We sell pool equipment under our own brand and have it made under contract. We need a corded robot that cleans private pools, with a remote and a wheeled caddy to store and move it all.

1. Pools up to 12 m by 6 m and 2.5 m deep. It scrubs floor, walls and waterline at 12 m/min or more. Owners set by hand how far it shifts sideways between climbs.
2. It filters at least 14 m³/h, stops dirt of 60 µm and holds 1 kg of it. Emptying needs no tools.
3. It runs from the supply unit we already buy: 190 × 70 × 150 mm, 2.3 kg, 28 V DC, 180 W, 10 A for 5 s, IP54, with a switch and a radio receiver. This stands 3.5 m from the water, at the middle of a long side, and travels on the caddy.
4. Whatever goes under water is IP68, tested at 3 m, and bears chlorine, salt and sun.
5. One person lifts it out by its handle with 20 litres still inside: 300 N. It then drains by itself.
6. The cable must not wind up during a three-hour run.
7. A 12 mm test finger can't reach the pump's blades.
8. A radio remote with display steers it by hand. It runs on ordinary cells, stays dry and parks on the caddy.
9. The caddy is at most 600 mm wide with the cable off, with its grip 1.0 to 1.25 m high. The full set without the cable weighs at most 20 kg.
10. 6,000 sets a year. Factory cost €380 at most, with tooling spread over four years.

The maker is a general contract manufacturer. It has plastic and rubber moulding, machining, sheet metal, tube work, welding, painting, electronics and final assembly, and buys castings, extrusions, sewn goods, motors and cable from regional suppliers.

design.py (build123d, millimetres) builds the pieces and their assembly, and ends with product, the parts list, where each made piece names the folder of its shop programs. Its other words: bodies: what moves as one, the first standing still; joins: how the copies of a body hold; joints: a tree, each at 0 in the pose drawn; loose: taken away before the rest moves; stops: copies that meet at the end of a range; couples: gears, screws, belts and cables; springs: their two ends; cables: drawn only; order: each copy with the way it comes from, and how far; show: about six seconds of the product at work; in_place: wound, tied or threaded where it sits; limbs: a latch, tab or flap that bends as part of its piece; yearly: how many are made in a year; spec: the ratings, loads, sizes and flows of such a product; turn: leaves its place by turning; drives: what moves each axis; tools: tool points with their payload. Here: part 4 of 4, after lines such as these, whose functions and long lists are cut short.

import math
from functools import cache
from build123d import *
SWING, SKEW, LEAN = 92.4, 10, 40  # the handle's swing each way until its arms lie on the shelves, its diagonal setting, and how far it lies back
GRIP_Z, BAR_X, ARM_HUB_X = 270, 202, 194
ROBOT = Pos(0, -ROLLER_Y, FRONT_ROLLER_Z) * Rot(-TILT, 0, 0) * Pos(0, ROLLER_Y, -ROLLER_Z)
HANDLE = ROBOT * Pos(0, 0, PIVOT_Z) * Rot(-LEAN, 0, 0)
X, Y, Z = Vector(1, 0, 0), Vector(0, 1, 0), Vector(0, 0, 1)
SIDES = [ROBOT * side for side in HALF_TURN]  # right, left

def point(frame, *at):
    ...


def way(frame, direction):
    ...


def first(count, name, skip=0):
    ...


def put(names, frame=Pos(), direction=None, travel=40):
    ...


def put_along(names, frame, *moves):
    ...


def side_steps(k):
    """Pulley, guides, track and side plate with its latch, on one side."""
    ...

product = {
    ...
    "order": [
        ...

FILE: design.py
        {"group": "robot", "steps": [
            put("Body-1"), *(put(first(2, "Drain flap", 2 * k), side, X, 20) for k, side in enumerate(SIDES)), put("@motor unit", ROBOT, Z, 125), put(first(4, "Mount screw"), ROBOT, Z, 120), put("Bumper-1", ROBOT, Z, 90),
            put("Plug-1", ROBOT, Z, 20), put("Bend guard-1", ROBOT, Z, 30), put("Cable clamp-1", ROBOT, Z, 30), put(first(2, "Clamp screw"), ROBOT, Z, 30),
            put("@cover", ROBOT, Z, 90), put(first(4, "Cover screw"), ROBOT, -Z, 70),
            # each roller is screwed to the first side plate as it goes in; a nest cradles both at their centres while the second track is stretched on and its plate closed
            *side_steps(1), *(step for k in (1, 2) for step in (put([f"@roller {k}"], ROBOT, -X, 420), put(f"Axle screw-{k}", ROBOT, X, 25))), *side_steps(2), put(first(2, "Axle screw", 2), ROBOT, -X, 25),
            put("Handle arm-1", HANDLE, X, 20), put("Pivot washer-1", HANDLE, X, 30), put("Pivot screw-1", HANDLE, X, 45), put("@handle bar", HANDLE, -X, 20), put("Tie rod-1", HANDLE, -X, 420), put("Arm screw-1", HANDLE, X, 45),
            put("Handle arm-2", HANDLE, -X, 20), put("Pivot washer-2", HANDLE, -X, 30), put("Pivot screw-2", HANDLE, -X, 45), put("Arm screw-2", HANDLE, -X, 45), put("@bottom lid", ROBOT, -Z, 160)]},
        put_along(["@robot"], Pos(), Vector(0, -90, 120), -Y * 500)],
    "show": [
        {"move": {"off the caddy": 160}, "seconds": 1.2},
        {"move": {"handle swing": LEAN, "pump": 1080, "right intake": 45, "left intake": 45}, "seconds": 1},
        {"move": {"right drive": 540, "left drive": 540, "pump": 3600}, "seconds": 2, "steady": True},
        {"move": {"right drive": 810, "left drive": 270, "pump": 5040, "swivel": 180}, "seconds": 1.2, "steady": True},
        {"move": {"right drive": 450, "left drive": -90, "pump": 6480, "handle swing": LEAN + 45}, "seconds": 1.2, "steady": True}],
    # IP68 is the rating of the robot and its cable; the supply is IP54, and the remote is kept dry
    "spec": {"grams": 16800, "volts": 28, "watts": 180, "ip": 68, "loads": [{"on": "Handle bar-1", "newtons": 300, "way": way(HANDLE, Z), "at": point(HANDLE, 0, 0, GRIP_Z - 18)}]},  # lifted out with 20 litres of water in it
}
